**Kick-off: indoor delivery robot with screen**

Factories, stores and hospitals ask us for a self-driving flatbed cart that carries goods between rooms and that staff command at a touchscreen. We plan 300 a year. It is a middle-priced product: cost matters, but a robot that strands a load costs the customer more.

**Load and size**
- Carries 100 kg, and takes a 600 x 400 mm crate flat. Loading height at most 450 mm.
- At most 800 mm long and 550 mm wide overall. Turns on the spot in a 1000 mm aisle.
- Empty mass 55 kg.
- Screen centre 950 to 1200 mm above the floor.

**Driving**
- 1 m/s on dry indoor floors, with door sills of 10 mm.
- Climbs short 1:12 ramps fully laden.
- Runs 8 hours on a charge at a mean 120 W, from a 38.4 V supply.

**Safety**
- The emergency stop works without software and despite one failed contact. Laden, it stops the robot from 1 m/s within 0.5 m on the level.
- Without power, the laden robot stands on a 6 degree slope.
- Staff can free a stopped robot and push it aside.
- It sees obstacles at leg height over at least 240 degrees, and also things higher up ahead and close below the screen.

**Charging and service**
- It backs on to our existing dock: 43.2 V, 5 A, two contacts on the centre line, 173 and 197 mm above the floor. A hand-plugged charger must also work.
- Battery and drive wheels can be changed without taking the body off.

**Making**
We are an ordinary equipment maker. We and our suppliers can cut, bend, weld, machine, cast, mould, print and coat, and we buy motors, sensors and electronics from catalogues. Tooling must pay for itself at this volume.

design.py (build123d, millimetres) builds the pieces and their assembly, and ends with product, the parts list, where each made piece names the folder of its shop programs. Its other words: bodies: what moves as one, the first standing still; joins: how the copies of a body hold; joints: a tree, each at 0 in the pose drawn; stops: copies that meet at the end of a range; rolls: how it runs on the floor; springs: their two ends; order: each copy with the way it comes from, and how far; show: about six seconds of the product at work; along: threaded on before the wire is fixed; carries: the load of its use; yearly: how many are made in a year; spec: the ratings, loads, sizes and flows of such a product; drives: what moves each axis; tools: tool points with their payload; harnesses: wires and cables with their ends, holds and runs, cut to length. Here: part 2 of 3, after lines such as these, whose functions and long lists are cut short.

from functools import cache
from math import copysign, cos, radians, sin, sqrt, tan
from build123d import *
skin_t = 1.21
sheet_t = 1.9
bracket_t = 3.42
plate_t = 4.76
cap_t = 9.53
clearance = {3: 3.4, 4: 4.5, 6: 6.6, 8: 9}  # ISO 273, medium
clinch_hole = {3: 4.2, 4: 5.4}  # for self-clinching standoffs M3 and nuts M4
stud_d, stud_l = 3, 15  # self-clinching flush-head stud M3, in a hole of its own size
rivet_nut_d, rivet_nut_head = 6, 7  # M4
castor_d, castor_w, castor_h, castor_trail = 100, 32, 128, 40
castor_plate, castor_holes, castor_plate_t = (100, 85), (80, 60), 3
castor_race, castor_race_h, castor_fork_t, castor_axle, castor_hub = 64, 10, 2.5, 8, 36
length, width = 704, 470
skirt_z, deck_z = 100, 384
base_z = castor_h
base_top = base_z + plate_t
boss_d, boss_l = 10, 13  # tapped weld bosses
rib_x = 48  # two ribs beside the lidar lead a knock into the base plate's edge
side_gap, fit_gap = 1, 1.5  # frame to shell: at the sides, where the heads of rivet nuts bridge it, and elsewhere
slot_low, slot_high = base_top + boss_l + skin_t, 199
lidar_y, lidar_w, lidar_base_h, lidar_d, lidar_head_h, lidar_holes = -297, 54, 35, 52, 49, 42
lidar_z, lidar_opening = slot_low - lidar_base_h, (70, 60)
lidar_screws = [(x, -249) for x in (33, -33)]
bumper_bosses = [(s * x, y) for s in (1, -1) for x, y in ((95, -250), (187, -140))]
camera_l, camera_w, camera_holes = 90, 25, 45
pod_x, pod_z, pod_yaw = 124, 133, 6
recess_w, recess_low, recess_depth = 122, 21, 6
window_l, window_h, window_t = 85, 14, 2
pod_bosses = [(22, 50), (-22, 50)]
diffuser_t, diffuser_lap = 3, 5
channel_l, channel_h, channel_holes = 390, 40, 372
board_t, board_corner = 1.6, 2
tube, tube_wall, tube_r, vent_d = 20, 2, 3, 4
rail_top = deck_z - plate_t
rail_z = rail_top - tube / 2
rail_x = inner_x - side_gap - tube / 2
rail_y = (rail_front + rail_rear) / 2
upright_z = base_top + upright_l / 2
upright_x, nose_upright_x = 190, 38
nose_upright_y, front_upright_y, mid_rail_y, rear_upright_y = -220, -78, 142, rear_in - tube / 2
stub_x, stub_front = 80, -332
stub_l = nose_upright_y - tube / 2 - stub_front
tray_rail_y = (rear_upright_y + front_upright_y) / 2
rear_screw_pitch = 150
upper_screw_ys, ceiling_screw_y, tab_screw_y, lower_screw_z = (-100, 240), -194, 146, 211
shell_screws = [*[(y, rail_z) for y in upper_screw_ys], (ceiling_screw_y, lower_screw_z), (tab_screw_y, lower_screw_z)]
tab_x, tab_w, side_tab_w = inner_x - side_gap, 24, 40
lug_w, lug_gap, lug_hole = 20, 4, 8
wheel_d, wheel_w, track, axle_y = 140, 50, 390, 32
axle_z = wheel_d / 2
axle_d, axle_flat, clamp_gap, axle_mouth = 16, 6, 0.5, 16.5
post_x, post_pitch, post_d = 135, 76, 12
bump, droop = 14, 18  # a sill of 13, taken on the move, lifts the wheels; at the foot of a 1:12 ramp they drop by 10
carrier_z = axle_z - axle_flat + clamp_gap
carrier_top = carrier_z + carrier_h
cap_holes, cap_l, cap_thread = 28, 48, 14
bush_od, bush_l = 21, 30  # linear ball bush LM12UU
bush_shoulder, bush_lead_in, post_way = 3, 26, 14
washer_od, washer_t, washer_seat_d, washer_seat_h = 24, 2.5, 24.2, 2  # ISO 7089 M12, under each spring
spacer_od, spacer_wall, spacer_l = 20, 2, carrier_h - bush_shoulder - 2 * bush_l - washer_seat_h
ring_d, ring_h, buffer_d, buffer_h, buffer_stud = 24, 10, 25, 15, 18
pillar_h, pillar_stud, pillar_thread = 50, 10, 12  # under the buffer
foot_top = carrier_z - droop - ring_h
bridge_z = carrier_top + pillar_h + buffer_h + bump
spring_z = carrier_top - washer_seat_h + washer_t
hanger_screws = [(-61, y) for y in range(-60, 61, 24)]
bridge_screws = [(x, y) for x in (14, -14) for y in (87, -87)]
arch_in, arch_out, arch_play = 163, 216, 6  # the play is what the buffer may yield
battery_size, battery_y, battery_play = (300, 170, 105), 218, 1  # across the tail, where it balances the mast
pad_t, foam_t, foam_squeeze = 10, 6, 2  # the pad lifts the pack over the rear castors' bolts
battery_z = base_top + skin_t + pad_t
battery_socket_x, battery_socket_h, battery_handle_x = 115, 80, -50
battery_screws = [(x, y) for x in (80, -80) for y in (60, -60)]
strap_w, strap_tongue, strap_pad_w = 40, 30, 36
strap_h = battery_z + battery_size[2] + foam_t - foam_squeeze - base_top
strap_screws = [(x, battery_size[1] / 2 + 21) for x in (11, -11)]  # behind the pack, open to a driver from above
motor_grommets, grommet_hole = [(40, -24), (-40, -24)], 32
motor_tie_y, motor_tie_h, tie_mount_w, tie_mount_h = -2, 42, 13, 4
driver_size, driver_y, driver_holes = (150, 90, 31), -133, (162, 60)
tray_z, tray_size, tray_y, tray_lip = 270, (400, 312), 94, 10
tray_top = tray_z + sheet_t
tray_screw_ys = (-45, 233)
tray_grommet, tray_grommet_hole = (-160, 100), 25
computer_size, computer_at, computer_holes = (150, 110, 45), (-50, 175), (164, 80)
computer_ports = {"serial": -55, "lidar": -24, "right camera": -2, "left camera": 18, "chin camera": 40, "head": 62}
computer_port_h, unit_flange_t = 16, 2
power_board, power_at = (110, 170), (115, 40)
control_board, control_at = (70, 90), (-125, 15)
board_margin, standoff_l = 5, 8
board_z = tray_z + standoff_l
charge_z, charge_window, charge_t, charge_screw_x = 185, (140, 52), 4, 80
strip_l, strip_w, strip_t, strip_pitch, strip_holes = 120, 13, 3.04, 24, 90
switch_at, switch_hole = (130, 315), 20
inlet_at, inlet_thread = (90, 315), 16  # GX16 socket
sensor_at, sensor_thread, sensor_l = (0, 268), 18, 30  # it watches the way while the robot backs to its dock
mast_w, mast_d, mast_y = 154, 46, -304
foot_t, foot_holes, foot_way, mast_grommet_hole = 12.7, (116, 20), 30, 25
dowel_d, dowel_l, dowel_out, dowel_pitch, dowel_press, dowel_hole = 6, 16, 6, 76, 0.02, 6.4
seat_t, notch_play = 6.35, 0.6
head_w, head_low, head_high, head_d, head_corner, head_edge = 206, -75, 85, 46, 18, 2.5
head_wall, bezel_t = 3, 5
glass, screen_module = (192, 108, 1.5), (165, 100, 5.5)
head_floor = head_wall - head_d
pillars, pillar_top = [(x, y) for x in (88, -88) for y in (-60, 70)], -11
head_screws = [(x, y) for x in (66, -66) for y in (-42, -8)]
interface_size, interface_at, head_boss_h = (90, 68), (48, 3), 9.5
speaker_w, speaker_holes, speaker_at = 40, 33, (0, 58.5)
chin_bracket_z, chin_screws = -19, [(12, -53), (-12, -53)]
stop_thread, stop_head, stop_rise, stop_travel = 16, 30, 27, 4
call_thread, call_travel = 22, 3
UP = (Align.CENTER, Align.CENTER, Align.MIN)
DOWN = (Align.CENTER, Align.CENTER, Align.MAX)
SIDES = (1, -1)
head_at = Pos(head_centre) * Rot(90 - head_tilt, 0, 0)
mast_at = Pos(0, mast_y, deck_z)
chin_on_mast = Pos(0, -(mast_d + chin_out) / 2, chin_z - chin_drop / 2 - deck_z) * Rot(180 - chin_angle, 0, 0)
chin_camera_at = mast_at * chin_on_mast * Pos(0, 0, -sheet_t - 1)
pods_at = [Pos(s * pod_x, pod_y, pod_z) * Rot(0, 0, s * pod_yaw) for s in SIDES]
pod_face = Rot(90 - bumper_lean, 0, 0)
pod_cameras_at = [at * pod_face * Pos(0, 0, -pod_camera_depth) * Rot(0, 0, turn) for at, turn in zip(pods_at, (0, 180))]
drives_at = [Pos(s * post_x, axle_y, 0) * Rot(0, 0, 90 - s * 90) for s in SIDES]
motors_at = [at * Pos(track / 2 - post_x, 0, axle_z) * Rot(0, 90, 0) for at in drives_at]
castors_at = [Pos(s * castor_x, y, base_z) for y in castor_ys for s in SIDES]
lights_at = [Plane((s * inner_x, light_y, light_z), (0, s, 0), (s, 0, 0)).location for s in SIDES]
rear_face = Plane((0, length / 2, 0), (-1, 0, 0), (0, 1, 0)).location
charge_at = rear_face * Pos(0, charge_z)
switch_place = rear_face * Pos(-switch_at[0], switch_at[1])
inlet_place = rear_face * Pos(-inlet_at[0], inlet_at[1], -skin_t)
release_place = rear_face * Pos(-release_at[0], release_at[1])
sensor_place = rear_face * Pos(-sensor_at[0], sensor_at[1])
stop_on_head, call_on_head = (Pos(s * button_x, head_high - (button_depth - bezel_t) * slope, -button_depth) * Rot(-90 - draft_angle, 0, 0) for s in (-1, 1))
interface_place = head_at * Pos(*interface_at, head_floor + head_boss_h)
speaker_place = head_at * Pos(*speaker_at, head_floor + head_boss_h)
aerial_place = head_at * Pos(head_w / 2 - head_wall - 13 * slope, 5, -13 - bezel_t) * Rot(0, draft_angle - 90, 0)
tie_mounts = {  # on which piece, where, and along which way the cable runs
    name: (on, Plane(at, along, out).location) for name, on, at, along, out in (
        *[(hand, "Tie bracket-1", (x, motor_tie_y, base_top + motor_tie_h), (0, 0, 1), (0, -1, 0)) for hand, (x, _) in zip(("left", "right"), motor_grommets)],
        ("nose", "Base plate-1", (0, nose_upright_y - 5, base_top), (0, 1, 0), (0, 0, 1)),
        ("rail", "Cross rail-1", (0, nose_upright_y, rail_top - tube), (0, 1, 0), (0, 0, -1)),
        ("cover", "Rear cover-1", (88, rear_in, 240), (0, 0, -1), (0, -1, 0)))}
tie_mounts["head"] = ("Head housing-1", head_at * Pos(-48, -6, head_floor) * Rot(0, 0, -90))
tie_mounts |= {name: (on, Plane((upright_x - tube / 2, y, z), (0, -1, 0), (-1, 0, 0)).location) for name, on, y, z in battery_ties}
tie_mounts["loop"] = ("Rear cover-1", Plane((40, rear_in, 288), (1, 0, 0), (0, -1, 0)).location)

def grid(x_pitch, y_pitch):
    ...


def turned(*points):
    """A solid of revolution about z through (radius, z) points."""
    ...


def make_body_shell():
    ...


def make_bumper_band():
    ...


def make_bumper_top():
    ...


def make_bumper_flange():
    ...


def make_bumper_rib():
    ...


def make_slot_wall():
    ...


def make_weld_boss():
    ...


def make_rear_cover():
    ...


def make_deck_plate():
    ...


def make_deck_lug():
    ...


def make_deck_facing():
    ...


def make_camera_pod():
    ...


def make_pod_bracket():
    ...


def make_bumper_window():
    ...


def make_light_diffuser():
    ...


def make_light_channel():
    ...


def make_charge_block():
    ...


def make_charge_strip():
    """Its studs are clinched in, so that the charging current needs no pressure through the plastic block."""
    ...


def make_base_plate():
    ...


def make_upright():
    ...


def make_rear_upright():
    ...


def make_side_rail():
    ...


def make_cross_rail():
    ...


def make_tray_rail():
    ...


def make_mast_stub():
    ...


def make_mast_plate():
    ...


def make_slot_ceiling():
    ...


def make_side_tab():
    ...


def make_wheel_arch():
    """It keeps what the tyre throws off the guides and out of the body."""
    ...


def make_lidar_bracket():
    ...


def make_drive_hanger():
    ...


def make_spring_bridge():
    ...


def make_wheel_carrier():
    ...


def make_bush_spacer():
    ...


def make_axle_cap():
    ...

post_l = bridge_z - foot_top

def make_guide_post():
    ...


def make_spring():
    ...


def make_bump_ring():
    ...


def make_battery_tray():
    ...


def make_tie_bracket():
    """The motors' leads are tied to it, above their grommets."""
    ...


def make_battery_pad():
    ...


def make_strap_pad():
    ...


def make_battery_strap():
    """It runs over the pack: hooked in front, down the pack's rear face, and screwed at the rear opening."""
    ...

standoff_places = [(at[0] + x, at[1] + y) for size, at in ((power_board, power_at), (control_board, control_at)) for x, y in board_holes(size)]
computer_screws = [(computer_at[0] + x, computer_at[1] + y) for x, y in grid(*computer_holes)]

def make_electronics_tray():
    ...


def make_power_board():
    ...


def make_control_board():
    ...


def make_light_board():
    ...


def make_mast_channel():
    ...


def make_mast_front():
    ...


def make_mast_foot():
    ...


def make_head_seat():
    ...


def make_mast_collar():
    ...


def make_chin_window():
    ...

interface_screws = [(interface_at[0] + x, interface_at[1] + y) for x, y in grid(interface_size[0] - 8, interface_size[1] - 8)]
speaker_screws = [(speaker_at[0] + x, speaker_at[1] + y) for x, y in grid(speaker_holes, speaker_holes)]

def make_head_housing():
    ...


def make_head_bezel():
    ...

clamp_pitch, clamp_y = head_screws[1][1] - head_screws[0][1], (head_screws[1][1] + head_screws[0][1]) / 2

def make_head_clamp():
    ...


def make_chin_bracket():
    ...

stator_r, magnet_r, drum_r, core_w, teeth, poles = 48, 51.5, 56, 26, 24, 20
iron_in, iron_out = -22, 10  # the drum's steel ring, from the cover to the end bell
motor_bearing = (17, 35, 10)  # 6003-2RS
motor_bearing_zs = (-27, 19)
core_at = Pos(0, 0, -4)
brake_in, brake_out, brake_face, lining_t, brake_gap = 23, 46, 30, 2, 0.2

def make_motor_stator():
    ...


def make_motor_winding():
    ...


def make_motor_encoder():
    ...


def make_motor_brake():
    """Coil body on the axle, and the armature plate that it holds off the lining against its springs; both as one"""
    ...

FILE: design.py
def make_motor_brake_lining():
    return turned((33, brake_face - lining_t), (brake_out - 1, brake_face - lining_t), (brake_out - 1, brake_face), (33, brake_face))


def make_motor_rotor():
    seat, z = motor_bearing[1] / 2, motor_bearing_zs[1]
    return turned((0, z + 12), (15, z + 12), (15, z + 10), (seat, z + 10), (seat, z - 2), (22, z - 2), (22, brake_face), (47, brake_face), (47, 21),
                  (magnet_r, 21), (magnet_r, iron_out), (drum_r, iron_out), (drum_r, 25), (52, 25), (52, 32), (50, 34), (0, 34))


def make_motor_back_iron():
    """It carries the magnets and closes their flux."""
    return turned((magnet_r, iron_in), (drum_r, iron_in), (drum_r, iron_out), (magnet_r, iron_out))


def make_motor_magnets():
    with BuildPart() as magnets:
        with Locations(core_at):
            Cylinder(magnet_r, core_w)
            Hole(stator_r + 0.5)
            with PolarLocations(stator_r, poles):
                Box(6, 1.5, core_w, mode=Mode.SUBTRACT)
    return magnets.part


def make_motor_cover():
    seat, z = motor_bearing[1] / 2, motor_bearing_zs[0]
    disc = turned((15, z - 6), (22, z - 6), (26, -26), (drum_r, -26), (drum_r, iron_in), (22, iron_in), (22, z + 9), (seat, z + 9), (seat, z), (15, z))
    with BuildPart() as cover:
        add(disc)
        with Locations((0, 0, -26)):
            with PolarLocations(drum_r - 3.5, 6):  # screw heads
                Cylinder(2.7, 1.6, align=DOWN)
    return cover.part


def make_motor_bearing():
    bore, outside, w = motor_bearing
    with BuildPart() as bearing:
        Cylinder(outside / 2, w, align=UP)
        Hole(bore / 2 + 0.02)
        with BuildSketch(Plane.XY, Plane.XY.offset(w - 0.5)):  # the seals lie below the rings
            Circle(outside / 2 - 2.5)
            Circle(bore / 2 + 2.5, mode=Mode.SUBTRACT)
        extrude(amount=0.5, mode=Mode.SUBTRACT)
    return bearing.part


def make_motor_seal():
    z = motor_bearing_zs[0] - 6
    return turned((11, z), (15, z), (15, z + 5), (13.5, z + 5), (13.5, z + 1.5), (12, z + 1.5), (11, z + 4), (9.8, z + 4))


def make_motor_tyre():
    with BuildPart() as tyre:
        Cylinder(wheel_d / 2, wheel_w)
        fillet(tyre.edges().filter_by(GeomType.CIRCLE), 12)
        Hole(drum_r)
    return tyre.part


def make_motor_hub_cap():
    dish = turned((0, 34), (26, 34), (25, 37), (17, 37), (16, 35.5), (8, 35.5), (7, 37), (0, 37))
    with BuildPart() as cap:
        add(dish)
        with Locations((0, 0, 35.5)):
            with PolarLocations(12, 4):  # screw heads
                Cylinder(2.7, 1.4, align=UP)
    return cap.part


# ---------------------------------------------------------------- bought: castor (it trails toward +y)

castor_crown = -castor_plate_t - castor_race_h
castor_axle_at = Pos(0, castor_trail, castor_d / 2 - castor_h) * Rot(0, 90, 0)


def make_castor_plate():
    under = castor_crown - castor_fork_t - 0.2
    race = turned((0, -1), (23, -1), (23, -castor_plate_t), (29.5, castor_crown + 5.1), (6, castor_crown + 5.1), (6, under), (9, under), (6, under - 3), (0, under - 3))
    with BuildPart() as plate:
        with BuildSketch():
            RectangleRounded(*castor_plate, 7.5)
        extrude(amount=-castor_plate_t)
        with GridLocations(*castor_holes, 2, 2):
            Hole(clearance[8] / 2)
        add(race)  # upper ball race and riveted king pin
    return plate.part


def make_castor_fork():
    r, tail, axle = castor_race / 2, castor_trail + 11, castor_d / 2 - castor_h
    with BuildPart() as fork:
        for wall, mode in ((0, Mode.ADD), (castor_fork_t, Mode.SUBTRACT)):  # a pressed hood that narrows to two legs
            leg = castor_hub / 2 + castor_fork_t - wall
            with BuildSketch(Plane.XY.offset(castor_crown - wall)):
                with BuildLine():
                    x, y = (r - wall) * cos(radians(30)), (r - wall) * sin(radians(30))
                    ThreePointArc((-x, y), (0, wall - r), (x, y))
                    Polyline((x, y), (leg, 28), (leg, tail + wall), (-leg, tail + wall), (-leg, 28), (-x, y))
                make_face()
            extrude(amount=-castor_h, mode=mode)
        with BuildSketch(Plane.YZ) as side:
            Polygon((-r, 0), (-r, castor_crown - 14), (castor_trail - 8, axle - 10), (tail, axle - 10), (tail, castor_crown - 18), (r, castor_crown), (r, 0), align=None)
            fillet(side.vertices().group_by(Axis.Y)[0], 9)
        extrude(amount=castor_race, both=True, mode=Mode.INTERSECT)
        with Locations((0, 0, castor_crown)):  # lower ball race
            Cone(r - 0.5, r - 2.5, castor_race_h / 2, align=UP)
            Hole(6.1, castor_race_h)
        with BuildSketch(castor_axle_at):  # axle bolt with head and nut
            RegularPolygon(13 / 2, 6, major_radius=False)
        extrude(amount=castor_hub / 2 + castor_fork_t + 6, both=True)
        with Locations(castor_axle_at):
            Cylinder(10, castor_hub, mode=Mode.SUBTRACT)
            Cylinder(castor_axle / 2, castor_hub + 22)
    return fork.part


def make_castor_wheel():
    with BuildPart() as wheel:
        Cylinder(castor_d / 2, castor_w)
        fillet(wheel.edges().filter_by(GeomType.CIRCLE), 12)
        with Locations((0, 0, castor_w / 2), (0, 0, -castor_w / 2)):  # thread guards, set in from the tread
            Cylinder(castor_d / 2 - 14, 1.6, mode=Mode.SUBTRACT)
        Cylinder(11, castor_hub - 0.4)
        Hole(castor_axle / 2 + 0.05)
    return wheel.part


# ---------------------------------------------------------------- bought: electrics

driver_sockets = {"left phases": (28, 33), "left encoder": (55, 33), "right phases": (-28, 33), "right encoder": (-55, 33), "supply": (52, -22), "can": (-52, -22)}
interface_sockets = {"network": (-interface_size[0] / 2, 17, 8.5), "usb": (-interface_size[0] / 2, -2, 6), "supply": (-12, 27, 8.6),
                     "speaker": (4, 29, 7.6), "call": (20, 29, 7.6), "screen": (22, 14, 3), "aerial": (38, -18, 2.8)}
socket_h = 7
rj45_mouth, usb_mouth = (12, 6.8), (13, 5.5)


def make_battery():
    with BuildPart() as battery:
        Box(*battery_size, align=UP)
        fillet(battery.edges(), 4)
        with Locations((battery_socket_x, battery_size[1] / 2, battery_socket_h)):  # XT60 panel socket
            Box(27, 2 * socket_h, 12)
        with BuildSketch(Plane((battery_handle_x, battery_size[1] / 2, battery_size[2] / 2), (0, 1, 0), (1, 0, 0))):  # handle
            RectangleRounded(54, 90, 12)
            RectangleRounded(42, 78, 6, mode=Mode.SUBTRACT)
        extrude(amount=6, both=True)
    return battery.part


def make_motor_driver():
    with BuildPart() as driver:
        with BuildSketch():
            RectangleRounded(driver_holes[0] + 12, driver_size[1], 3)
        extrude(amount=unit_flange_t)
        Box(*driver_size, align=UP)
        with Locations((0, -15, driver_size[2])):  # fins
            with GridLocations(7, 0, 9, 1):
                Box(4, 50, 10, mode=Mode.SUBTRACT)
        with Locations(*[(x, y, driver_size[2]) for x, y in driver_sockets.values()]):
            Box(22, 11, socket_h, align=UP)
        with GridLocations(*driver_holes, 2, 2):
            Hole(clearance[4] / 2)
    return driver.part


def make_computer():
    w, d, h = computer_size
    with BuildPart() as computer:
        with BuildSketch():
            RectangleRounded(computer_holes[0] + 12, d, 3)
        extrude(amount=unit_flange_t)
        Box(w, d, h, align=UP)
        with Locations((0, 0, h)):  # fins
            with GridLocations(9, 0, 16, 1):
                Box(6, d, 20, mode=Mode.SUBTRACT)
        with BuildSketch(Plane.XZ.offset(d / 2)):
            for name, x in computer_ports.items():
                with Locations((x, computer_port_h)):
                    Rectangle(*(rj45_mouth if name in ("lidar", "head") else usb_mouth))
        extrude(amount=-13, mode=Mode.SUBTRACT)
        with Locations((w / 2, 0, computer_port_h + 6)):  # supply terminal
            Box(2 * socket_h, 13, 12)
        with GridLocations(*computer_holes, 2, 2):
            Hole(clearance[4] / 2)
    return computer.part


def make_interface_board():
    with BuildPart() as board:
        with BuildSketch():
            RectangleRounded(*interface_size, 3)
        extrude(amount=board_t)
        for name, (deep, wide), mouth in (("network", (21, 16), rj45_mouth), ("usb", (15, 15), usb_mouth)):
            x, y, z = interface_sockets[name]
            with Locations((x, y, z)):
                Box(deep, wide, 2 * (z - board_t), align=(Align.MIN, Align.CENTER, Align.CENTER))
                Box(26, *mouth, mode=Mode.SUBTRACT)
        for name, size in (("supply", (8, 6)), ("speaker", (6, 5)), ("call", (8, 5)), ("aerial", (3, 3))):
            x, y, z = interface_sockets[name]
            with Locations((x, y, 0)):
                Box(*size, z, align=UP)
        with Locations((*interface_sockets["screen"][:2], 0)):
            Box(21, 5, 4, align=(Align.CENTER, Align.MIN, Align.MIN))
        with Locations((-8, -10, 0)):  # processor under its heat sink
            Box(26, 26, 4, align=UP)
            with GridLocations(4, 0, 7, 1):
                Box(1.5, 26, 9, align=UP)
        with Locations(*[(x - interface_at[0], y - interface_at[1]) for x, y in interface_screws]):
            Hole(3.2 / 2)
    return board.part


def make_touchscreen():
    with BuildPart() as screen:
        with BuildSketch():
            RectangleRounded(*glass[:2], 6)
        extrude(amount=-glass[2])
        with Locations((0, 0, -glass[2])):
            Box(*screen_module, align=DOWN)
        with Locations((interface_at[0] + interface_sockets["screen"][0], interface_at[1] + interface_sockets["screen"][1], -glass[2])):
            Box(21, 5, screen_module[2] + 3, align=(Align.CENTER, Align.MIN, Align.MAX))  # socket of the flat cable
    return screen.part


def make_aerial():
    with BuildPart() as aerial:
        Box(12, 45, 1, align=UP)
        with Locations((0, 15, 0)):
            Box(4, 4, 3, align=UP)
    return aerial.part


def make_speaker():
    body = turned((0, 3.5), (5, 5), (16, 0), (18, 0), (16.5, 8), (14, 8), (14, 10), (15, 10), (15, 16), (14, 16), (14, 18), (0, 18))
    with BuildPart() as speaker:
        with BuildSketch():
            RectangleRounded(speaker_w, speaker_w, 3.5)
            Circle(17, mode=Mode.SUBTRACT)
        extrude(amount=0.8)
        add(body)  # cone, basket and magnet
        with GridLocations(speaker_holes, speaker_holes, 2, 2):
            Hole(3.2 / 2)
    return speaker.part


def make_lidar():
    with BuildPart() as lidar:
        with BuildSketch():
            RectangleRounded(lidar_w, lidar_w, 3)
        extrude(amount=lidar_base_h)
        with Locations((0, 0, lidar_base_h)):
            Cylinder(lidar_d / 2, lidar_head_h, align=UP)
        fillet(lidar.edges().sort_by(Axis.Z)[-1], 2)
        with GridLocations(lidar_holes, lidar_holes, 2, 2):
            Cylinder(3 / 2, 8, align=UP, mode=Mode.SUBTRACT)
    return lidar.part


def make_depth_camera():
    with BuildPart() as camera:
        with BuildSketch():
            RectangleRounded(camera_l, camera_w, 8)
        extrude(amount=-camera_w)
        with Locations((-25, 0), (-8, 0), (8, 0), (25, 0)):  # lenses and projector
            Cylinder(4, 2, mode=Mode.SUBTRACT)
        with Locations(*[(s * camera_holes / 2, 0, -camera_w) for s in SIDES]):
            Cylinder(3 / 2, 8, align=UP, mode=Mode.SUBTRACT)
    return camera.part


def make_stop_body():
    with BuildPart() as body:
        Cylinder(20 / 2, 5, align=UP)
        fillet(body.edges().sort_by(Axis.Z)[-1], 1.2)
        Cylinder(stop_thread / 2, 9.5, align=DOWN)
        Cylinder(6.7, 5, align=UP, mode=Mode.SUBTRACT)
    return body.part


def make_stop_head():
    with BuildPart() as head:
        with Locations((0, 0, stop_rise)):
            Cylinder(stop_head / 2, 14, align=DOWN)
        fillet(head.edges().sort_by(Axis.Z)[-1], 7)
        with Locations((0, 0, stop_rise - 14)):
            with PolarLocations(stop_head / 2 + 1.2, 12):  # grip for the twist release
                Cylinder(2, 14, align=UP, mode=Mode.SUBTRACT)
        with Locations((0, 0, stop_travel + 0.2)):
            Cylinder(6.55, 15, align=UP)
    return head.part


stop_tabs = grid(8.8, 13.4)


def make_stop_contacts():
    with BuildPart() as contacts:
        with BuildSketch(Plane.XY.offset(-9.5)):
            RectangleRounded(20, 20, 2)
        extrude(amount=-6)
        with Locations((0, 0, -28)):
            with GridLocations(8.8, 0, 2, 1):
                Box(8.5, 17.8, 12.5, align=UP)
            with Locations(*stop_tabs):
                Box(2.8, 0.5, 6, align=DOWN)
    return contacts.part


def make_call_body():
    with BuildPart() as body:
        Cylinder(25 / 2, 2.2, align=UP)
        chamfer(body.edges().sort_by(Axis.Z)[-1], 0.8)
        Cylinder(call_thread / 2, 16, align=DOWN)
        Cylinder(call_thread / 2 - 1, 24, align=DOWN)
        with Locations((-4, 0, -24), (4, 0, -24)):
            Box(0.5, 2.8, 6, align=DOWN)
        with Locations((0, 0, -0.4 - call_travel)):
            Cylinder(10.1, 9, align=UP, mode=Mode.SUBTRACT)
    return body.part


def make_call_button():
    with BuildPart() as button:
        with Locations((0, 0, -0.3)):
            Cylinder(10, 12, align=UP)
        fillet(button.edges().sort_by(Axis.Z)[-1], 3)
    return button.part


def make_release_button():
    return turned((0, -0.3), (10, -0.3), (10, 1.7), (9.5, 2.2), (0, 2.2))


def make_rear_sensor():
    r = sensor_thread / 2
    return turned((0, -sensor_l), (r - 1, -sensor_l), (r - 1, -20), (r, -20), (r, 0), (r + 2.5, 0), (r + 2, 2), (r - 2, 2), (r - 2, 1.5), (0, 1.5))


def make_switch_body():
    r = switch_hole / 2 - 0.15
    with BuildPart() as body:
        Cylinder(23 / 2, 2, align=UP)
        fillet(body.edges().sort_by(Axis.Z)[-1], 1)
        Cylinder(r, 14, align=DOWN)
        with BuildSketch(Plane.XZ):  # sprung wings
            Polygon((r - 1, -0.8), (r - 1, -13), (r - 0.2, -13), (r + 0.7, -2.9), (r + 0.15, -skin_t), align=None)
            mirror(about=Plane.YZ)
        extrude(amount=1, both=True)
        Sphere(8.5, mode=Mode.SUBTRACT)
        with Locations((0, -3.5, -14), (0, 3.5, -14)):
            Box(4.8, 0.8, 8, align=DOWN)
    return body.part


def make_switch_rocker():
    with BuildPart() as rocker:
        with Locations(Rot(10, 0, 0)):
            Sphere(8.3)
            with Locations((0, 0, -4)):
                Box(20, 20, 10, align=DOWN, mode=Mode.SUBTRACT)
            for side, edge in ((1, Align.MIN), (-1, Align.MAX)):
                with Locations(Location((0, 0, 1.8), (side * 10, 0, 0))):
                    Box(25, 25, 16, align=(Align.CENTER, edge, Align.MIN), mode=Mode.SUBTRACT)
    return rocker.part


def make_inlet():
    r = inlet_thread / 2
    shell = turned((0, -7.5), (r, -7.5), (r, -2.5), (9.5, -2.5), (9.5, 0), (r, 0), (r, 7), (6.6, 7), (6.6, -3), (0, -3))
    with BuildPart() as inlet:
        add(shell)
        with Locations((-3.8, 0, -12), (3.8, 0, -12)):  # pins with solder cups
            Cylinder(1, 17, align=UP)
    return inlet.part


# ---------------------------------------------------------------- bought: standard parts

def make_bush():
    """A ball bush with a wiper seal in each end."""
    bore, r, seal = post_d / 2 + 0.02, bush_od / 2, 8.7
    half = [(bore, 0.6), (seal, 0.6), (seal, 0), (r - 0.4, 0), (r, 0.4)]
    return turned(*half, *[(x, bush_l - z) for x, z in half[::-1]])


def make_seat_washer():
    return turned((6.5, 0), (washer_od / 2, 0), (washer_od / 2, washer_t), (6.5, washer_t))


def make_buffer_pillar():  # M6, male and female
    with BuildPart() as pillar:
        with BuildSketch():
            RegularPolygon(10 / 2, 6, major_radius=False)
        extrude(amount=pillar_h)
        Cylinder(6 / 2, pillar_stud, align=DOWN)
        with Locations((0, 0, pillar_h)):
            Cylinder(6 / 2, buffer_stud + 2, align=DOWN, mode=Mode.SUBTRACT)
    return pillar.part


def make_dowel():  # ISO 2338
    r = dowel_d / 2
    return turned((0, 0), (r - 0.6, 0), (r, 0.6), (r, dowel_l - 0.6), (r - 0.6, dowel_l), (0, dowel_l))


def make_buffer():
    return turned((0, -buffer_stud), (3, -buffer_stud), (3, 0), (buffer_d / 2, 0), (buffer_d / 2, 2), (buffer_d / 2 - 2, buffer_h), (0, buffer_h))


def make_grommet(hole, outside, panel, wall=3):
    r, rim, lip = hole / 2, outside / 2, 2
    ring = turned((r - wall, -lip), (rim, -lip), (rim, 0), (r, 0), (r, panel), (rim, panel), (rim, panel + lip), (r - wall, panel + lip))
    with BuildPart() as grommet:
        add(ring)
        rims = grommet.edges().filter_by(GeomType.CIRCLE).group_by(Axis.Z)
        fillet(rims[0] + rims[-1], 0.9)
    return grommet.part


def make_tie_mount():
    """The cable lies along x."""
    with BuildPart() as mount:
        with BuildSketch():
            RectangleRounded(tie_mount_w, tie_mount_w, 1.5)
        extrude(amount=1.2)
        Box(8, 5, tie_mount_h, align=UP)
        with Locations((0, 0, 1.2)):
            Box(5, tie_mount_w, 1.8, align=UP, mode=Mode.SUBTRACT)
    return mount.part


def socket_screw(d, run, head, key, key_depth):
    """A shank with a chamfered tip, a head through (radius, z) points, and a hexagon socket."""
    top = head[-1][1]
    blank = turned((0, -run), (0.38 * d, -run), (d / 2, 0.12 * d - run), *head, (0, top))
    with BuildPart() as screw:
        add(blank)
        with BuildSketch(Plane.XY.offset(top)):
            RegularPolygon(key / 2, 6, major_radius=False)
        extrude(amount=-key_depth, mode=Mode.SUBTRACT)
    return screw.part


@cache
def make_button_screw(d, run):  # ISO 7380
    head = [(d / 2, 0), (0.95 * d, 0), (0.95 * d, 0.08 * d), (0.86 * d, 0.22 * d), (0.42 * d, 0.55 * d)]
    return socket_screw(d, run, head, {3: 2, 4: 2.5, 8: 5}[d], 0.33 * d)


@cache
def make_washer_screw(run):  # M4, with a captive washer 12 x 1
    with BuildPart() as screw:
        Cylinder(12 / 2, 1, align=UP)
        with Locations((0, 0, 1)):
            add(make_button_screw(4, run))
    return screw.part


@cache
def make_low_screw(run):  # M4, ultra-low head
    return socket_screw(4, run, [(2, 0), (4, 0), (4, 0.6), (3.7, 0.9)], 2, 2)


@cache
def make_cap_screw(d, run):  # ISO 4762
    across, key = {3: (5.5, 2.5), 8: (13, 6)}[d]
    return socket_screw(d, run, [(d / 2, 0), (across / 2, 0), (across / 2, 0.9 * d), (0.45 * across, d)], key, 0.55 * d)


@cache
def make_sunk_screw(d, run):  # ISO 10642
    return socket_screw(d, run, [(d / 2, -0.62 * d), (1.12 * d, 0)], {3: 2, 6: 4}[d], 0.4 * d)


@cache
def make_tapping_screw():  # 2.9 x 9.5, pan head
    blank = turned((0, -9.5), (0.3, -9.5), (1.45, -7.2), (1.45, 0), (2.75, 0), (2.75, 1.4), (1.8, 2.4), (0, 2.4))
    with BuildPart() as screw:
        add(blank)
        with Locations(Pos(0, 0, 2.4), Pos(0, 0, 2.4) * Rot(0, 0, 90)):
            Box(3, 0.7, 1.3, align=DOWN, mode=Mode.SUBTRACT)
    return screw.part


@cache
def make_nut(d, flats, high, collar=0):  # ISO 4032, ISO 10511 with its collar, and panel nuts
    with BuildPart() as nut:
        with BuildSketch():
            RegularPolygon(flats / 2, 6, major_radius=False)
        extrude(amount=high)
        if collar:
            with Locations((0, 0, high)):
                Cone(0.47 * flats, 0.4 * flats, collar, align=UP)
        Hole(d / 2)
    return nut.part


@cache
def make_weld_nut():  # DIN 929 M8
    with BuildPart() as nut:
        add(make_nut(8, 14, 6.5))
        Cylinder(10.4 / 2, 0.9, align=DOWN)
        Hole(8 / 2)
    return nut.part


@cache
def make_rivet_nut():  # M4, small countersunk head, flush at z = 0
    r = rivet_nut_d / 2
    return turned((2, -11), (r, -11), (r, -0.5), (rivet_nut_head / 2, 0), (2.2, 0), (2.2, -4), (2, -4))  # its bulge is left off


@cache
def make_flat_rivet_nut():  # M4, with a flat head that stands on z = 0
    r = rivet_nut_d / 2
    return turned((2, -10), (r, -10), (r, 0), (4.5, 0), (4.5, 0.4), (4, side_gap), (2.2, side_gap), (2.2, -4), (2, -4))  # its bulge is left off


@cache
def make_clinch_nut():  # M4
    return turned((2, -0.9), (clinch_hole[4] / 2, -0.9), (clinch_hole[4] / 2, 0), (3.95, 0), (3.95, 2), (2, 2))


@cache
def make_clinch_stud():  # M3; its head lies flush in the sheet and is left off
    r = stud_d / 2
    return turned((0, 0), (r, 0), (r, stud_l - 0.4), (r - 0.4, stud_l), (0, stud_l))


@cache
def make_standoff():  # M3, self-clinching
    return turned((1.5, 0), (clinch_hole[3] / 2, 0), (clinch_hole[3] / 2, standoff_l), (1.5, standoff_l))


@cache
def make_insert(d, run):  # heat-set
    return turned((d / 2, -run), (d / 2 + 0.5, -run), (d / 2 + 0.5, 0), (d / 2, 0))


# ---------------------------------------------------------------- assembly

FLIP = Rot(180, 0, 0)


def on_side(s, x, y, z):
    """A place on the left or right, with z pointing outward."""
    return Pos(s * x, y, z) * Rot(0, s * 90, 0)


if __name__ == "__main__":
    upright, rear_upright, side_rail, cross_rail = make_upright(), make_rear_upright(), make_side_rail(), make_cross_rail()
    tray_rail, mast_stub, side_tab, boss = make_tray_rail(), make_mast_stub(), make_side_tab(), make_weld_boss()
    top_plate, fork, castor_wheel = make_castor_plate(), make_castor_fork(), make_castor_wheel()
    hanger, bridge, carrier, cap, post = make_drive_hanger(), make_spring_bridge(), make_wheel_carrier(), make_axle_cap(), make_guide_post()
    spring, ring, bush, buffer = make_spring(), make_bump_ring(), make_bush(), make_buffer()
    stator, winding, encoder, rotor, magnets = make_motor_stator(), make_motor_winding(), make_motor_encoder(), make_motor_rotor(), make_motor_magnets()
    motor_cover, bearing, seal, tyre, hub_cap = make_motor_cover(), make_motor_bearing(), make_motor_seal(), make_motor_tyre(), make_motor_hub_cap()
    pod, pod_bracket, window, camera = make_camera_pod(), make_pod_bracket(), make_bumper_window(), make_depth_camera()
    diffuser, channel, led_board, strip = make_light_diffuser(), make_light_channel(), make_light_board(), make_charge_strip()
    lock_nut, grommet, tie_mount = make_nut(8, 13, 6.8, 2.4), make_grommet(grommet_hole, 38, plate_t), make_tie_mount()
    posts_at = [at * Pos(0, s * post_pitch / 2) for at in drives_at for s in SIDES]
    castor_bolts_at = [at * Pos(p) for at in castors_at for p in grid(*castor_holes)]
    rear_screws_at = [rear_face * Pos(x, upright_z + z) for x, z in grid(2 * upright_x, rear_screw_pitch)]
    light_bosses_at = [at * Pos(s * channel_holes / 2, 0) * FLIP for at in lights_at for s in SIDES]
    pod_bosses_at = [at * Pos(x, y, base_top - pod_z) for at in pods_at for x, y in pod_bosses]
    strip_screws_at = [charge_at * Pos(x, y, -skin_t) for x, y in grid(strip_holes, strip_pitch)]
    cap_z = axle_z - axle_flat - cap_t
    lugs_at = [Pos(s * (rail_x - tube / 2 - lug_gap), y, rail_z) * Rot(0, 0, 90 - s * 90) for s in SIDES for y in upper_screw_ys]
    lug, lug_grommet, head_clamp, dowel = make_deck_lug(), make_grommet(lug_hole, 11, sheet_t, 2), make_head_clamp(), make_dowel()
    arch, spacer, washer, pillar = make_wheel_arch(), make_bush_spacer(), make_seat_washer(), make_buffer_pillar()
    brake, lining, back_iron, strap_pad, rib = make_motor_brake(), make_motor_brake_lining(), make_motor_back_iron(), make_strap_pad(), make_bumper_rib()

    assembly = Compound(children=[
        Pos(0, 0, base_z) * make_base_plate(),  # Base plate-1
        *[Pos(s * x, y, upright_z) * Rot(90, 0, 0) * upright for x, y in ((nose_upright_x, nose_upright_y), (upright_x, front_upright_y)) for s in SIDES],  # Upright
        *[Pos(s * upright_x, rear_upright_y, upright_z) * Rot(-90, 0, 0) * rear_upright for s in SIDES],  # Rear upright
        *[Pos(0, y, rail_z) * Rot(0, 0, 90) * cross_rail for y in (nose_upright_y, front_upright_y, rear_upright_y, mid_rail_y)],  # Cross rail
        *[Pos(s * rail_x, rail_y, rail_z) * side_rail for s in SIDES],  # Side rail
        *[Pos(s * upright_x, tray_rail_y, tray_z - tube / 2) * tray_rail for s in SIDES],  # Tray rail
        *[Pos(s * stub_x, stub_front + stub_l / 2, rail_z) * mast_stub for s in SIDES],  # Mast stub
        Pos(0, mast_y, rail_top) * make_mast_plate(),  # Mast plate-1
        Pos(0, 0, slot_high) * make_slot_ceiling(),  # Slot ceiling-1
        *[Pos(s * tab_x, tab_screw_y, lower_screw_z) * Rot(0, 0, 90 - s * 90) * side_tab for s in SIDES],  # Side tab
        *[Pos(s * arch_in, axle_y, base_top) * Rot(0, 0, 90 - s * 90) * arch for s in SIDES],  # Wheel arch
        Pos(0, motor_tie_y, base_top) * make_tie_bracket(),  # Tie bracket-1
        *[on_side(s, tab_x, y, z) * make_flat_rivet_nut() for y, z in shell_screws[2:] for s in SIDES],  # Tab nut
        *[on_side(s, tab_x, y, z) * make_flat_rivet_nut() for s in SIDES for y, z in shell_screws[:2]],  # Rail nut
        *[at * Pos(0, 0, -skin_t) * make_rivet_nut() for at in rear_screws_at],  # Rear rivet nut
        *[Pos(s * upright_x, y, tray_z) * make_rivet_nut() for s in SIDES for y in tray_screw_ys],  # Tray rivet nut

        *[at * top_plate for at in castors_at],  # Castor plate
        *[at * fork for at in castors_at],  # Castor fork
        *[at * castor_axle_at * castor_wheel for at in castors_at],  # Castor wheel
        *[at * Pos(0, 0, -castor_plate_t) * FLIP * make_button_screw(8, 16) for at in castor_bolts_at],  # Castor bolt
        *[at * Pos(0, 0, plate_t) * make_weld_nut() for at in castor_bolts_at],  # Castor nut

        *[at * Pos(0, 0, foot_top) * hanger for at in drives_at],  # Drive hanger
        *[at * Pos(0, 0, base_top) * bridge for at in drives_at],  # Spring bridge
        *[at * Pos(0, 0, carrier_z) * carrier for at in drives_at],  # Wheel carrier
        *[at * Pos(0, 0, cap_z) * cap for at in drives_at],  # Axle cap
        *[at * Pos(0, 0, carrier_top) * pillar for at in drives_at],  # Buffer pillar
        *[at * Pos(0, 0, carrier_top + pillar_h) * buffer for at in drives_at],  # Buffer
        *[at * Pos(0, 0, foot_top + post_l / 2) * post for at in posts_at],  # Guide post
        *[at * Pos(0, 0, spring_z) * spring for at in posts_at],  # Spring
        *[at * Pos(0, 0, foot_top) * ring for at in posts_at],  # Bump ring
        *[at * Pos(0, 0, carrier_z + bush_shoulder + z) * bush for z in (bush_l + spacer_l, 0) for at in posts_at],  # Bush
        *[at * Pos(0, 0, carrier_z + bush_shoulder + bush_l) * spacer for at in posts_at],  # Bush spacer
        *[at * Pos(0, 0, spring_z - washer_t) * washer for at in posts_at],  # Seat washer
        *[at * end * lock_nut for end in (Pos(0, 0, bridge_z + plate_t), Pos(0, 0, foot_top - bracket_t) * FLIP) for at in posts_at],  # Post nut
        *[at * Pos(x, y, cap_z) * FLIP * make_sunk_screw(6, 20) for at in drives_at for x, y in grid(cap_holes, cap_holes)],  # Cap screw
        *[at * Pos(x, y, base_z - bracket_t) * FLIP * make_button_screw(4, 8) for at in drives_at for x, y in hanger_screws],  # Hanger screw
        *[at * Pos(x, y, base_top + plate_t) * make_washer_screw(12) for at in drives_at for x, y in bridge_screws],  # Bridge screw
        *[at * stator for at in motors_at],  # Motor stator
        *[at * winding for at in motors_at],  # Motor winding
        *[at * encoder for at in motors_at],  # Motor encoder
        *[at * brake for at in motors_at],  # Motor brake
        *[at * lining for at in motors_at],  # Motor brake lining
        *[at * rotor for at in motors_at],  # Motor rotor
        *[at * back_iron for at in motors_at],  # Motor back iron
        *[at * magnets for at in motors_at],  # Motor magnets
        *[at * motor_cover for at in motors_at],  # Motor cover
        *[at * Pos(0, 0, z) * bearing for at in motors_at for z in motor_bearing_zs],  # Motor bearing
        *[at * seal for at in motors_at],  # Motor seal
        *[at * tyre for at in motors_at],  # Motor tyre
        *[at * hub_cap for at in motors_at],  # Motor hub cap

        *[Pos(x, y, base_z) * grommet for x, y in motor_grommets],  # Base grommet
        *[at * tie_mount for _, at in tie_mounts.values()],  # Tie mount
        Pos(0, battery_y, base_top) * make_battery_tray(),  # Battery tray-1

        *[Pos(x, battery_y + y, base_top + skin_t) * make_button_screw(4, 8) for x, y in battery_screws],  # Battery tray screw
        Pos(0, battery_y, base_top + skin_t) * make_battery_pad(),  # Battery pad-1
        Pos(0, battery_y, battery_z) * make_battery(),  # Battery-1
        *[Pos(0, battery_y + s * (battery_size[1] - strap_w - 8) / 2, base_top + strap_h - foam_t) * strap_pad for s in SIDES],  # Strap pad
        Pos(0, battery_y, base_top) * make_battery_strap(),  # Battery strap-1
        *[Pos(x, battery_y + y, base_top + sheet_t) * make_button_screw(4, 8) for x, y in strap_screws],  # Strap screw
        Pos(0, driver_y, base_top) * make_motor_driver(),  # Motor driver-1
        *[Pos(x, driver_y + y, base_top + unit_flange_t) * make_button_screw(4, 8) for x, y in grid(*driver_holes)],  # Driver screw
        Pos(0, tray_y, tray_z) * make_electronics_tray(),  # Electronics tray-1
        Pos(*tray_grommet, tray_z) * make_grommet(tray_grommet_hole, 29, sheet_t),  # Tray grommet-1
        *[Pos(s * upright_x, y, tray_top) * make_button_screw(4, 12) for s in SIDES for y in tray_screw_ys],  # Tray screw
        *[Pos(x, y, tray_z) * make_standoff() for x, y in standoff_places],  # Standoff
        Pos(*power_at, board_z) * make_power_board(),  # Power board-1
        Pos(*control_at, board_z) * make_control_board(),  # Control board-1
        *[Pos(x, y, board_z + board_t) * make_button_screw(3, 6) for x, y in standoff_places],  # Board screw
        Pos(*computer_at, tray_top) * make_computer(),  # Computer-1
        *[Pos(x, y, tray_z) * FLIP * make_clinch_nut() for x, y in computer_screws],  # Computer nut
        *[Pos(x, y, tray_top + unit_flange_t) * make_button_screw(4, 8) for x, y in computer_screws],  # Computer screw

        Pos(0, 0, 0) * make_body_shell(),  # Body shell-1
        Pos(0, 0, 0) * make_bumper_band(),  # Bumper band-1
        Pos(0, 0, slot_low - skin_t) * make_bumper_top(),  # Bumper top-1
        Pos(0, 0, skirt_z) * make_bumper_flange(),  # Bumper flange-1
        *[Pos(s * rib_x, 0, 0) * rib for s in SIDES],  # Bumper rib
        Pos(0, lidar_y, slot_low) * make_slot_wall(),  # Slot wall-1
        *[at * Pos(0, 0, boss_l) * FLIP * boss for at in [Pos(x, y, base_top) for x, y in bumper_bosses] + pod_bosses_at],  # Weld boss
        *[at * boss for at in light_bosses_at],  # Weld boss
        *[Pos(x, y, base_z) * FLIP * make_washer_screw(12) for x, y in bumper_bosses],  # Bumper screw
        *[on_side(s, width / 2, y, z) * make_low_screw(35) for s in SIDES for y, z in shell_screws[:2]],  # Deck screw
        *[on_side(s, width / 2, y, z) * make_low_screw(12) for s in SIDES for y, z in shell_screws[2:]],  # Shell screw
        *[at * pod_face * pod for at in pods_at],  # Camera pod
        *[at * pod_bracket for at in pods_at],  # Pod bracket
        *[at * pod_face * Pos(0, 0, -recess_depth - window_t) * window for at in pods_at],  # Bumper window
        *[at * Pos(0, 0, -skin_t) * FLIP * make_button_screw(4, 8) for at in pod_bosses_at],  # Pod screw
        *[at * camera for at in (*pod_cameras_at, chin_camera_at)],  # Depth camera
        *[at * Pos(s * camera_holes / 2, 0, -camera_w - skin_t) * FLIP * make_button_screw(3, 6) for at in pod_cameras_at for s in SIDES],  # Pod camera screw
        *[at * Pos(0, 0, -diffuser_t) * diffuser for at in lights_at],  # Light diffuser
        *[at * Pos(0, 0, -boss_l) * channel for at in lights_at],  # Light channel
        *[at * Pos(0, 0, -boss_l) * led_board for at in lights_at],  # Light board
        *[at * Pos(0, 0, boss_l + skin_t) * make_button_screw(4, 8) for at in light_bosses_at],  # Light screw
        Pos(0, lidar_y, lidar_z) * make_lidar(),  # Lidar-1
        Pos(0, lidar_y, lidar_z) * make_lidar_bracket(),  # Lidar bracket-1
        *[Pos(x, lidar_y + y, lidar_z - sheet_t) * FLIP * make_button_screw(3, 8) for x, y in grid(lidar_holes, lidar_holes)],  # Lidar screw
        *[Pos(x, y, base_z - sheet_t) * FLIP * make_button_screw(4, 8) for x, y in lidar_screws],  # Lidar bracket screw

        Pos(0, length / 2, skirt_z) * make_rear_cover(),  # Rear cover-1
        *[at * make_washer_screw(12) for at in rear_screws_at],  # Rear screw
        charge_at * Pos(0, 0, -skin_t - charge_t) * make_charge_block(),  # Charge block-1
        *[charge_at * Pos(s * charge_screw_x, 0) * make_button_screw(4, 12) for s in SIDES],  # Block screw
        *[charge_at * Pos(s * charge_screw_x, 0, -skin_t - charge_t) * FLIP * make_nut(4, 7, 3.2, 1.8) for s in SIDES],  # Block nut
        *[charge_at * Pos(0, s * strip_pitch / 2, -skin_t) * strip for s in SIDES],  # Charge strip
        *[at * Pos(0, 0, strip_t) * FLIP * make_clinch_stud() for at in strip_screws_at],  # Strip screw
        *[at * Pos(0, 0, -charge_t) * FLIP * make_nut(3, 5.5, 2.4) for at in strip_screws_at],  # Strip nut
        *[at * Pos(0, 0, -charge_t - 3.2) * FLIP * make_nut(3, 5.5, 2.4) for at in strip_screws_at[2:]],  # Terminal nut
        switch_place * make_switch_body(),  # Power switch-1
        switch_place * make_switch_rocker(),  # Power switch rocker-1
        inlet_place * make_inlet(),  # Charge inlet-1
        inlet_place * Pos(0, 0, skin_t) * make_nut(inlet_thread, 18, 2),  # Charge inlet nut-1
        release_place * make_call_body(),  # Release button body-1
        release_place * make_release_button(),  # Release button-1
        release_place * Pos(0, 0, -skin_t) * FLIP * make_nut(call_thread, 25, 3),  # Release button nut-1
        sensor_place * make_rear_sensor(),  # Rear sensor-1
        sensor_place * Pos(0, 0, -skin_t) * FLIP * make_nut(sensor_thread, 24, 4),  # Rear sensor nut-1

        Pos(0, 0, rail_top) * make_deck_plate(),  # Deck plate-1
        *[at * lug for at in lugs_at],  # Deck lug
        *[at * Pos(-sheet_t, 0) * Rot(0, 90, 0) * lug_grommet for at in lugs_at],  # Lug grommet
        Pos(0, 0, deck_z) * make_deck_facing(),  # Deck facing-1

        mast_at * make_mast_channel(),  # Mast channel-1
        mast_at * make_mast_front(),  # Mast front-1
        mast_at * make_mast_foot(),  # Mast foot-1
        *[mast_at * Pos(s * dowel_pitch / 2, 0, -dowel_out) * dowel for s in SIDES],  # Mast dowel
        mast_at * Pos(0, 0, -plate_t) * make_grommet(mast_grommet_hole, 29, plate_t, 2),  # Mast grommet-1
        head_at * Pos(0, 0, -head_d - seat_t) * make_head_seat(),  # Head seat-1
        mast_at * make_mast_collar(),  # Mast collar-1
        *[mast_at * Pos(x, y, -plate_t) * FLIP * make_cap_screw(8, 20) for x, y in grid(*foot_holes)],  # Mast bolt
        mast_at * chin_on_mast * make_chin_window(),  # Chin window-1
        head_at * make_head_housing(),  # Head housing-1
        *[head_at * Pos(s * head_screws[0][0], clamp_y, head_floor) * head_clamp for s in SIDES],  # Head clamp
        *[head_at * Pos(x, y, head_floor + sheet_t) * make_button_screw(4, 12) for x, y in head_screws],  # Head screw
        head_at * make_chin_bracket(),  # Chin bracket-1
        *[chin_camera_at * Pos(s * camera_holes / 2, 0, -camera_w - skin_t) * FLIP * make_button_screw(3, 6) for s in SIDES],  # Chin camera screw
        *[head_at * Pos(x, y, chin_bracket_z + skin_t) * make_tapping_screw() for x, y in chin_screws],  # Chin bracket screw
        interface_place * make_interface_board(),  # Interface board-1
        *[head_at * Pos(x, y, head_floor + head_boss_h + board_t) * make_tapping_screw() for x, y in interface_screws],  # Interface screw
        speaker_place * make_speaker(),  # Speaker-1
        *[head_at * Pos(x, y, head_floor + head_boss_h + 0.8) * make_tapping_screw() for x, y in speaker_screws],  # Speaker screw
        aerial_place * make_aerial(),  # Aerial-1
        head_at * stop_on_head * make_stop_body(),  # Stop button body-1
        head_at * stop_on_head * make_stop_head(),  # Stop button head-1
        head_at * stop_on_head * Pos(0, 0, -head_wall) * FLIP * make_nut(stop_thread, 19, 4),  # Stop button nut-1
        head_at * stop_on_head * make_stop_contacts(),  # Stop button contacts-1
        head_at * call_on_head * make_call_body(),  # Call button body-1
        head_at * call_on_head * make_call_button(),  # Call button-1
        head_at * call_on_head * Pos(0, 0, -head_wall) * FLIP * make_nut(call_thread, 25, 3),  # Call button nut-1
        head_at * make_head_bezel(),  # Head bezel-1
        head_at * make_touchscreen(),  # Touchscreen-1
        *[head_at * Pos(x, y, pillar_top) * FLIP * make_insert(3, 5) for x, y in pillars],  # Bezel insert
        *[head_at * Pos(x, y, pillar_top - head_wall) * FLIP * make_cap_screw(3, 8) for x, y in pillars],  # Bezel screw
    ])


# ---------------------------------------------------------------- product

def copies(name, last, first=1):
    return [f"{name}-{k}" for k in range(first, last + 1)]


def share(name, count, k):
    """The copies that belong to side or corner k, which has count of them."""
    return copies(name, k * count, (k - 1) * count + 1)


def point(place, *local):
    return [round(v, 3) for v in (place * Pos(*local)).position]


def way(place, *local):
    return [round(v, 6) for v in (place * Pos(*local)).position - place.position]


def made(name, material, finish):
    return {name: {"folder": name.lower().replace(" ", "_"), "material": material, "finish": finish}}


def bought(what, material, finish, grams, *threads):
    return {"bought": what, "material": material, "finish": finish, "grams": grams, **({"threads": list(threads)} if threads else {})}


def thread(male, d, pitch, low, high, at=(0, 0)):
    return {"male": male, "d": d, "pitch": pitch, "from": [*at, low], "to": [*at, high]}


def put(names, source, distance=40):
    return {"put": [names] if isinstance(names, str) else names, "from": list(source), "travel": distance}


def group(name, first, *steps):
    return {"group": name, "steps": [{"put": [first]}, *steps]}


WHITE, BLACK, ZINC = "white paint", "black paint", "zinc steel"
STEEL, SHEET, ALUMINIUM = "mild steel S235", "steel DC01", "aluminium 5052-H32"
MOTOR = "hub servo motor 5.5 inch, 36 V 150 W, 5 N m, with 1024-line encoder, Hall sensors and spring-applied brake of 9 N m"
CASTOR = "swivel castor, top plate 100 x 85, 100 x 32 polyurethane, trail 40, 150 kg"
STOP = "emergency stop switch for a 16 hole, red mushroom of 30, turn to release, two break contacts 3 A"
CALL = "panel push button 22 mm, momentary, high green cap, 5 A"
RELEASE = "panel push button 22 mm, momentary, flush cap, 48 V 2 A"
SENSOR = "ultrasonic range sensor M18, 50 to 800 mm, analogue output, 12 V 0.3 W"
SWITCH = "round rocker switch, hole 20, on-off, 10 A 250 V"
INLET = "round charging socket for a 16 hole, two poles with solder cups, 60 V 7 A"
ABOVE, BELOW, FRONT, BEHIND = (0, 0, 1), (0, 0, -1), (0, -1, 0), (0, 1, 0)
HANDS = ((1, 1, "left"), (2, -1, "right"))  # copy number, sign of x, name
CORNERS = ("front left", "front right", "rear left", "rear right")

pieces = {}
for names, material, finish in (
    (("Base plate", "Upright", "Rear upright", "Cross rail", "Side rail", "Tray rail", "Mast stub", "Mast plate", "Side tab"), STEEL, WHITE),
    (("Slot ceiling", "Body shell", "Bumper band", "Bumper top", "Slot wall", "Rear cover", "Wheel arch"), SHEET, WHITE),
    (("Weld boss",), STEEL, WHITE),
    (("Drive hanger",), STEEL, BLACK),
    (("Spring bridge", "Axle cap"), STEEL, ZINC),
    (("Battery tray", "Battery strap", "Chin bracket", "Pod bracket", "Head clamp"), SHEET, ZINC),
    (("Lidar bracket",), SHEET, BLACK),
    (("Deck plate", "Deck lug", "Mast channel", "Mast front", "Mast foot", "Head seat"), ALUMINIUM, WHITE),
    (("Electronics tray", "Light channel"), ALUMINIUM, "aluminium"),
    (("Wheel carrier",), "aluminium 6061-T6", "black anodised"),
    (("Bush spacer",), "aluminium 6061-T6", "aluminium"),
    (("Guide post",), "hardened shaft steel", "ground steel"),  # linear shafting, 60 HRC and h6 as sold
    (("Spring",), "spring steel", ZINC),
    (("Bump ring",), "rubber NBR", "black rubber"),
    (("Battery pad",), "felt", "grey felt"),
    (("Deck facing",), "ABS", "#3c4048 plastic"),
    (("Strap pad",), "foam", "black foam"),
    (("Camera pod", "Mast collar", "Head housing", "Head bezel"), "ABS", "white plastic"),
    (("Charge block",), "acetal (POM)", "black plastic"),
    (("Charge strip",), "brass C260", "nickel"),
    (("Bumper window", "Chin window"), "acrylic", "black plastic"),  # clear to infrared
    (("Light diffuser",), "acrylic", "#c8f8ff plastic"),
    (("Power board", "Control board"), "FR4", "green"),
    (("Light board",), "FR4", "white"),
    (("Bumper flange",), STEEL, WHITE),
    (("Bumper rib", "Tie bracket"), SHEET, WHITE),
):
    for name in names:
        pieces |= made(name, material, finish)
for standard, names in {  # screws in tapped metal carry a locking patch
    "ISO7380 M3x6": ("Board screw", "Pod camera screw", "Chin camera screw"),
    "ISO7380 M3x8": ("Lidar screw",),
    "ISO7380 M4x8": ("Driver screw", "Computer screw", "Light screw", "Pod screw", "Hanger screw", "Battery tray screw", "Strap screw", "Lidar bracket screw"),
    "ISO7380 M4x12": ("Tray screw", "Block screw", "Head screw"),
    "ISO7380 M8x16": ("Castor bolt",),
    "ISO4762 M3x8": ("Bezel screw",),
    "ISO4762 M8x20": ("Mast bolt",),
    "ISO10642 M6x20": ("Cap screw",),  # 5 N m
    "TAPPING 2.9x9.5": ("Chin bracket screw", "Interface screw", "Speaker screw"),
    "ISO7040 M8": ("Post nut",),  # 5 N m
    "ISO10511 M4": ("Block nut",),
    "ISO4032 M3": ("Strip nut", "Terminal nut"),
    "ISO7089 M12": ("Seat washer",),
    "ISO2338 6x16": ("Mast dowel",),
    "CLINCH M4": ("Computer nut",),
    "STUD M3x15": ("Strip screw",),
    "STANDOFF M3x8": ("Standoff",),
    "INSERT M3x5": ("Bezel insert",),
}.items():
    pieces |= {name: {"bought": standard} for name in names}
for name in ("Rear rivet nut", "Tray rivet nut"):
    pieces[name] = bought("blind rivet nut M4, small countersunk head, steel", "steel", ZINC, 1.5, thread(False, 4, 0.7, -4, -11))
for name in ("Tab nut", "Rail nut"):
    pieces[name] = bought("blind rivet nut M4, flat head 9 x 1, steel", "steel", ZINC, 1.7, thread(False, 4, 0.7, -4, -10))
for name in ("Bridge screw", "Bumper screw", "Rear screw"):
    pieces[name] = bought("button head screw M4 x 12 with captive washer 12 x 1", "steel", ZINC, 2.3, thread(True, 4, 0.7, 0, -11))
for name, run, grams in (("Deck screw", 35, 3.1), ("Shell screw", 12, 1.3)):
    pieces[name] = bought(f"ultra-low head screw M4 x {run}, head 8 x 0.9, painted", "steel", WHITE, grams, thread(True, 4, 0.7, 0, -run))
pieces |= {
    "Motor stator": bought(MOTOR, "steel", "steel", 1030),
    "Motor winding": bought(MOTOR, "copper", "copper", 310),
    "Motor encoder": bought(MOTOR, "FR4", "green", 10),
    "Motor brake": bought(MOTOR, "steel", ZINC, 620),
    "Motor brake lining": bought(MOTOR, "friction lining", "dark grey plastic", 12),
    "Motor rotor": bought(MOTOR, "aluminium", BLACK, 205),
    "Motor back iron": bought(MOTOR, "steel", BLACK, 380),
    "Motor magnets": bought(MOTOR, "neodymium", "nickel", 170),
    "Motor cover": bought(MOTOR, "aluminium", BLACK, 120),
    "Motor bearing": bought(MOTOR, "steel", "steel", 40),
    "Motor seal": bought(MOTOR, "rubber NBR", "black rubber", 3),
    "Motor tyre": bought(MOTOR, "rubber", "black rubber", 330),
    "Motor hub cap": bought(MOTOR, "aluminium", "aluminium", 15),
    "Castor plate": bought(CASTOR, "steel", BLACK, 270),
    "Castor fork": bought(CASTOR, "steel", BLACK, 300),
    "Castor wheel": bought(CASTOR, "polyurethane", "black plastic", 230),
    "Castor nut": bought("hexagon weld nut DIN 929 M8", "steel", WHITE, 6, thread(False, 8, 1.25, -0.9, 6.5)),
    "Bush": bought("linear ball bush 12 x 21 x 30, standard, 410 N", "bearing steel", "ground steel", 32),
    "Buffer pillar": bought("male-female hexagon standoff M6 x 50 + 10, 10 across flats, steel", "steel", ZINC, 32,
                            thread(True, 6, 1, 0, -pillar_stud), thread(False, 6, 1, pillar_h, pillar_h - buffer_stud - 2)),
    "Buffer": bought("rubber buffer with stud 25 x 15, M6 x 18", "rubber", "black rubber", 18, thread(True, 6, 1, 0, -buffer_stud)),
    "Base grommet": bought("rubber grommet for a 32 mm hole, 32 x 26, 5 mm panel", "rubber", "black rubber", 5) | {"flexible": True},
    "Tray grommet": bought("rubber grommet for a 25 mm hole, 25 x 19, 2 mm panel", "rubber", "black rubber", 3) | {"flexible": True},
    "Mast grommet": bought("rubber grommet for a 25 mm hole, 25 x 21, 5 mm panel", "rubber", "black rubber", 3) | {"flexible": True},
    "Lug grommet": bought("rubber grommet for an 8 mm hole, 8 x 4, 2 mm panel", "rubber", "black rubber", 0.5) | {"flexible": True},
    "Tie mount": bought("self-adhesive cable tie mount 13 x 13", "pa6", "white plastic", 0.4),
    "Battery": bought("LiFePO4 battery pack 38.4 V 25 Ah, 40 A, with protection board and thermistor", "steel case", "#28508c paint", 9000),
    "Motor driver": bought("two-channel hub servo driver 24 to 48 V, 15 A a channel, CAN", "aluminium", BLACK, 430),
    "Computer": bought("fanless navigation computer 12 V 20 W", "aluminium", "dark grey paint", 750),
    "Interface board": bought("Android interface board 12 V 5 W with wireless LAN and 4G", "FR4", "#1c4c8c plastic", 70),
    "Touchscreen": bought("7 inch touchscreen 1024 x 600 with cover glass, 2 W", "glass", "black plastic", 190),
    "Aerial": bought("adhesive wireless aerial 45 x 12 with U.FL lead", "FR4", "black plastic", 2),
    "Speaker": bought("voice loudspeaker with a square frame of 40, 4 ohm 3 W", ZINC, ZINC, 44),
    "Lidar": bought("lidar, one plane, 270 degrees, 25 m, 905 nm, 12 V 3 W, Ethernet", "aluminium", "black plastic", 190,
                    *[thread(False, 3, 0.5, 0, 8, p) for p in grid(lidar_holes, lidar_holes)]),
    "Depth camera": bought("depth camera 79 x 63 degrees, 90 x 25 x 25, USB 5 V 2 W", "aluminium", BLACK, 90,
                           *[thread(False, 3, 0.5, -camera_w, 8 - camera_w, (s * camera_holes / 2, 0)) for s in SIDES]),
    "Stop button body": bought(STOP, "pa6", "black plastic", 5, thread(True, stop_thread, 1, -9.5, -0.5)),
    "Stop button head": bought(STOP, "pa6", "red plastic", 6),
    "Stop button nut": bought(STOP, "pa6", "grey plastic", 1.5, thread(False, stop_thread, 1, 0, 4)),
    "Stop button contacts": bought(STOP, "pa6", "grey plastic", 5),
    "Call button body": bought(CALL, "stainless steel 304", "stainless steel", 26, thread(True, call_thread, 1, 0, -16)),
    "Call button": bought(CALL, "pc", "#38c848 plastic", 4),
    "Call button nut": bought(CALL, "nickel brass", "nickel", 5, thread(False, call_thread, 1, 0, 3)),
    "Release button body": bought(RELEASE, "stainless steel 304", "stainless steel", 26, thread(True, call_thread, 1, 0, -16)),
    "Release button": bought(RELEASE, "stainless steel 304", "stainless steel", 5),
    "Release button nut": bought(RELEASE, "nickel brass", "nickel", 5, thread(False, call_thread, 1, 0, 3)),
    "Rear sensor": bought(SENSOR, "pbt", "black plastic", 20, thread(True, sensor_thread, 1, 0, -20)),
    "Rear sensor nut": bought(SENSOR, "pbt", "black plastic", 1.5, thread(False, sensor_thread, 1, 0, 4)),
    "Power switch": bought(SWITCH, "pa6", "black plastic", 4),
    "Power switch rocker": bought(SWITCH, "pc", "black plastic", 1.6),
    "Charge inlet": bought(INLET, "zinc alloy, nickel plated", "nickel", 11, thread(True, inlet_thread, 1, 0, 7)),
    "Charge inlet nut": bought(INLET, "brass, nickel plated", "nickel", 1.4, thread(False, inlet_thread, 1, 0, 2)),
}


def motor_fixed(k):
    return [f"Motor {part}-{k}" for part in ("stator", "winding", "encoder", "brake")]


def motor_turning(k):
    return [f"Motor {part}-{k}" for part in ("rotor", "back iron", "magnets", "brake lining", "cover", "seal", "tyre", "hub cap")] + share("Motor bearing", 2, k)


bodies = {"chassis": ["Base plate-1"], "stop head": ["Stop button head-1"], "call cap": ["Call button-1"], "rocker": ["Power switch rocker-1"],
          "release cap": ["Release button-1"]}
joints, stops, springs, drives = [], [], [], []
for k, s, hand in HANDS:
    bodies[f"{hand} carrier"] = [f"Wheel carrier-{k}", f"Axle cap-{k}", f"Buffer pillar-{k}", f"Buffer-{k}", *share("Bush", 2, k), *share("Bush", 2, k + 2),
                                 *share("Bush spacer", 2, k), *share("Seat washer", 2, k), *share("Cap screw", 4, k), *motor_fixed(k)]
    bodies[f"{hand} wheel"] = motor_turning(k)
    joints += [
        {"name": f"{hand} suspension", "type": "slide", "on": "chassis", "moves": f"{hand} carrier", "at": [s * post_x, axle_y, axle_z],
         "axis": [0, 0, 1], "range": [-droop, bump], "holds_by": "load"},  # it droops where the floor falls away
        {"name": f"{hand} drive", "type": "hinge", "on": f"{hand} carrier", "moves": f"{hand} wheel", "at": [s * track / 2, axle_y, axle_z], "axis": [1, 0, 0]}]
    stops += [{"joint": f"{hand} suspension", "at": bump, "between": [f"Buffer-{k}", f"Spring bridge-{k}"]},
              {"joint": f"{hand} suspension", "at": -droop, "between": [f"Wheel carrier-{k}", f"Bump ring-{2 * k}"]}]
    springs += [{"copy": name, "from": [f"{hand} carrier", point(drives_at[k - 1], 0, end * post_pitch / 2, spring_z)],
                 "to": ["chassis", point(drives_at[k - 1], 0, end * post_pitch / 2, bridge_z)]} for name, end in zip(share("Spring", 2, k), SIDES)]
    # 1 m/s. Without current the two brakes give 257 N, 1.6 times the pull of 160 kg on 6 degrees; dry tyres pass 239 N, and stop it in 0.34 m on the level.
    drives.append({"joint": f"{hand} drive", "by": [f"Motor stator-{k}", f"Motor rotor-{k}"], "rated": 5, "peak": 10, "speed": 820, "brake": True})
for k, (corner, at) in enumerate(zip(CORNERS, castors_at), 1):
    bodies[f"{corner} fork"], bodies[f"{corner} castor wheel"] = [f"Castor fork-{k}"], [f"Castor wheel-{k}"]
    joints += [
        {"name": f"{corner} swivel", "type": "hinge", "on": "chassis", "moves": f"{corner} fork", "at": point(at, 0, 0, castor_crown), "axis": [0, 0, 1]},
        {"name": f"{corner} castor", "type": "hinge", "on": f"{corner} fork", "moves": f"{corner} castor wheel",
         "at": point(at * castor_axle_at, 0, 0, 0), "axis": [1, 0, 0]}]
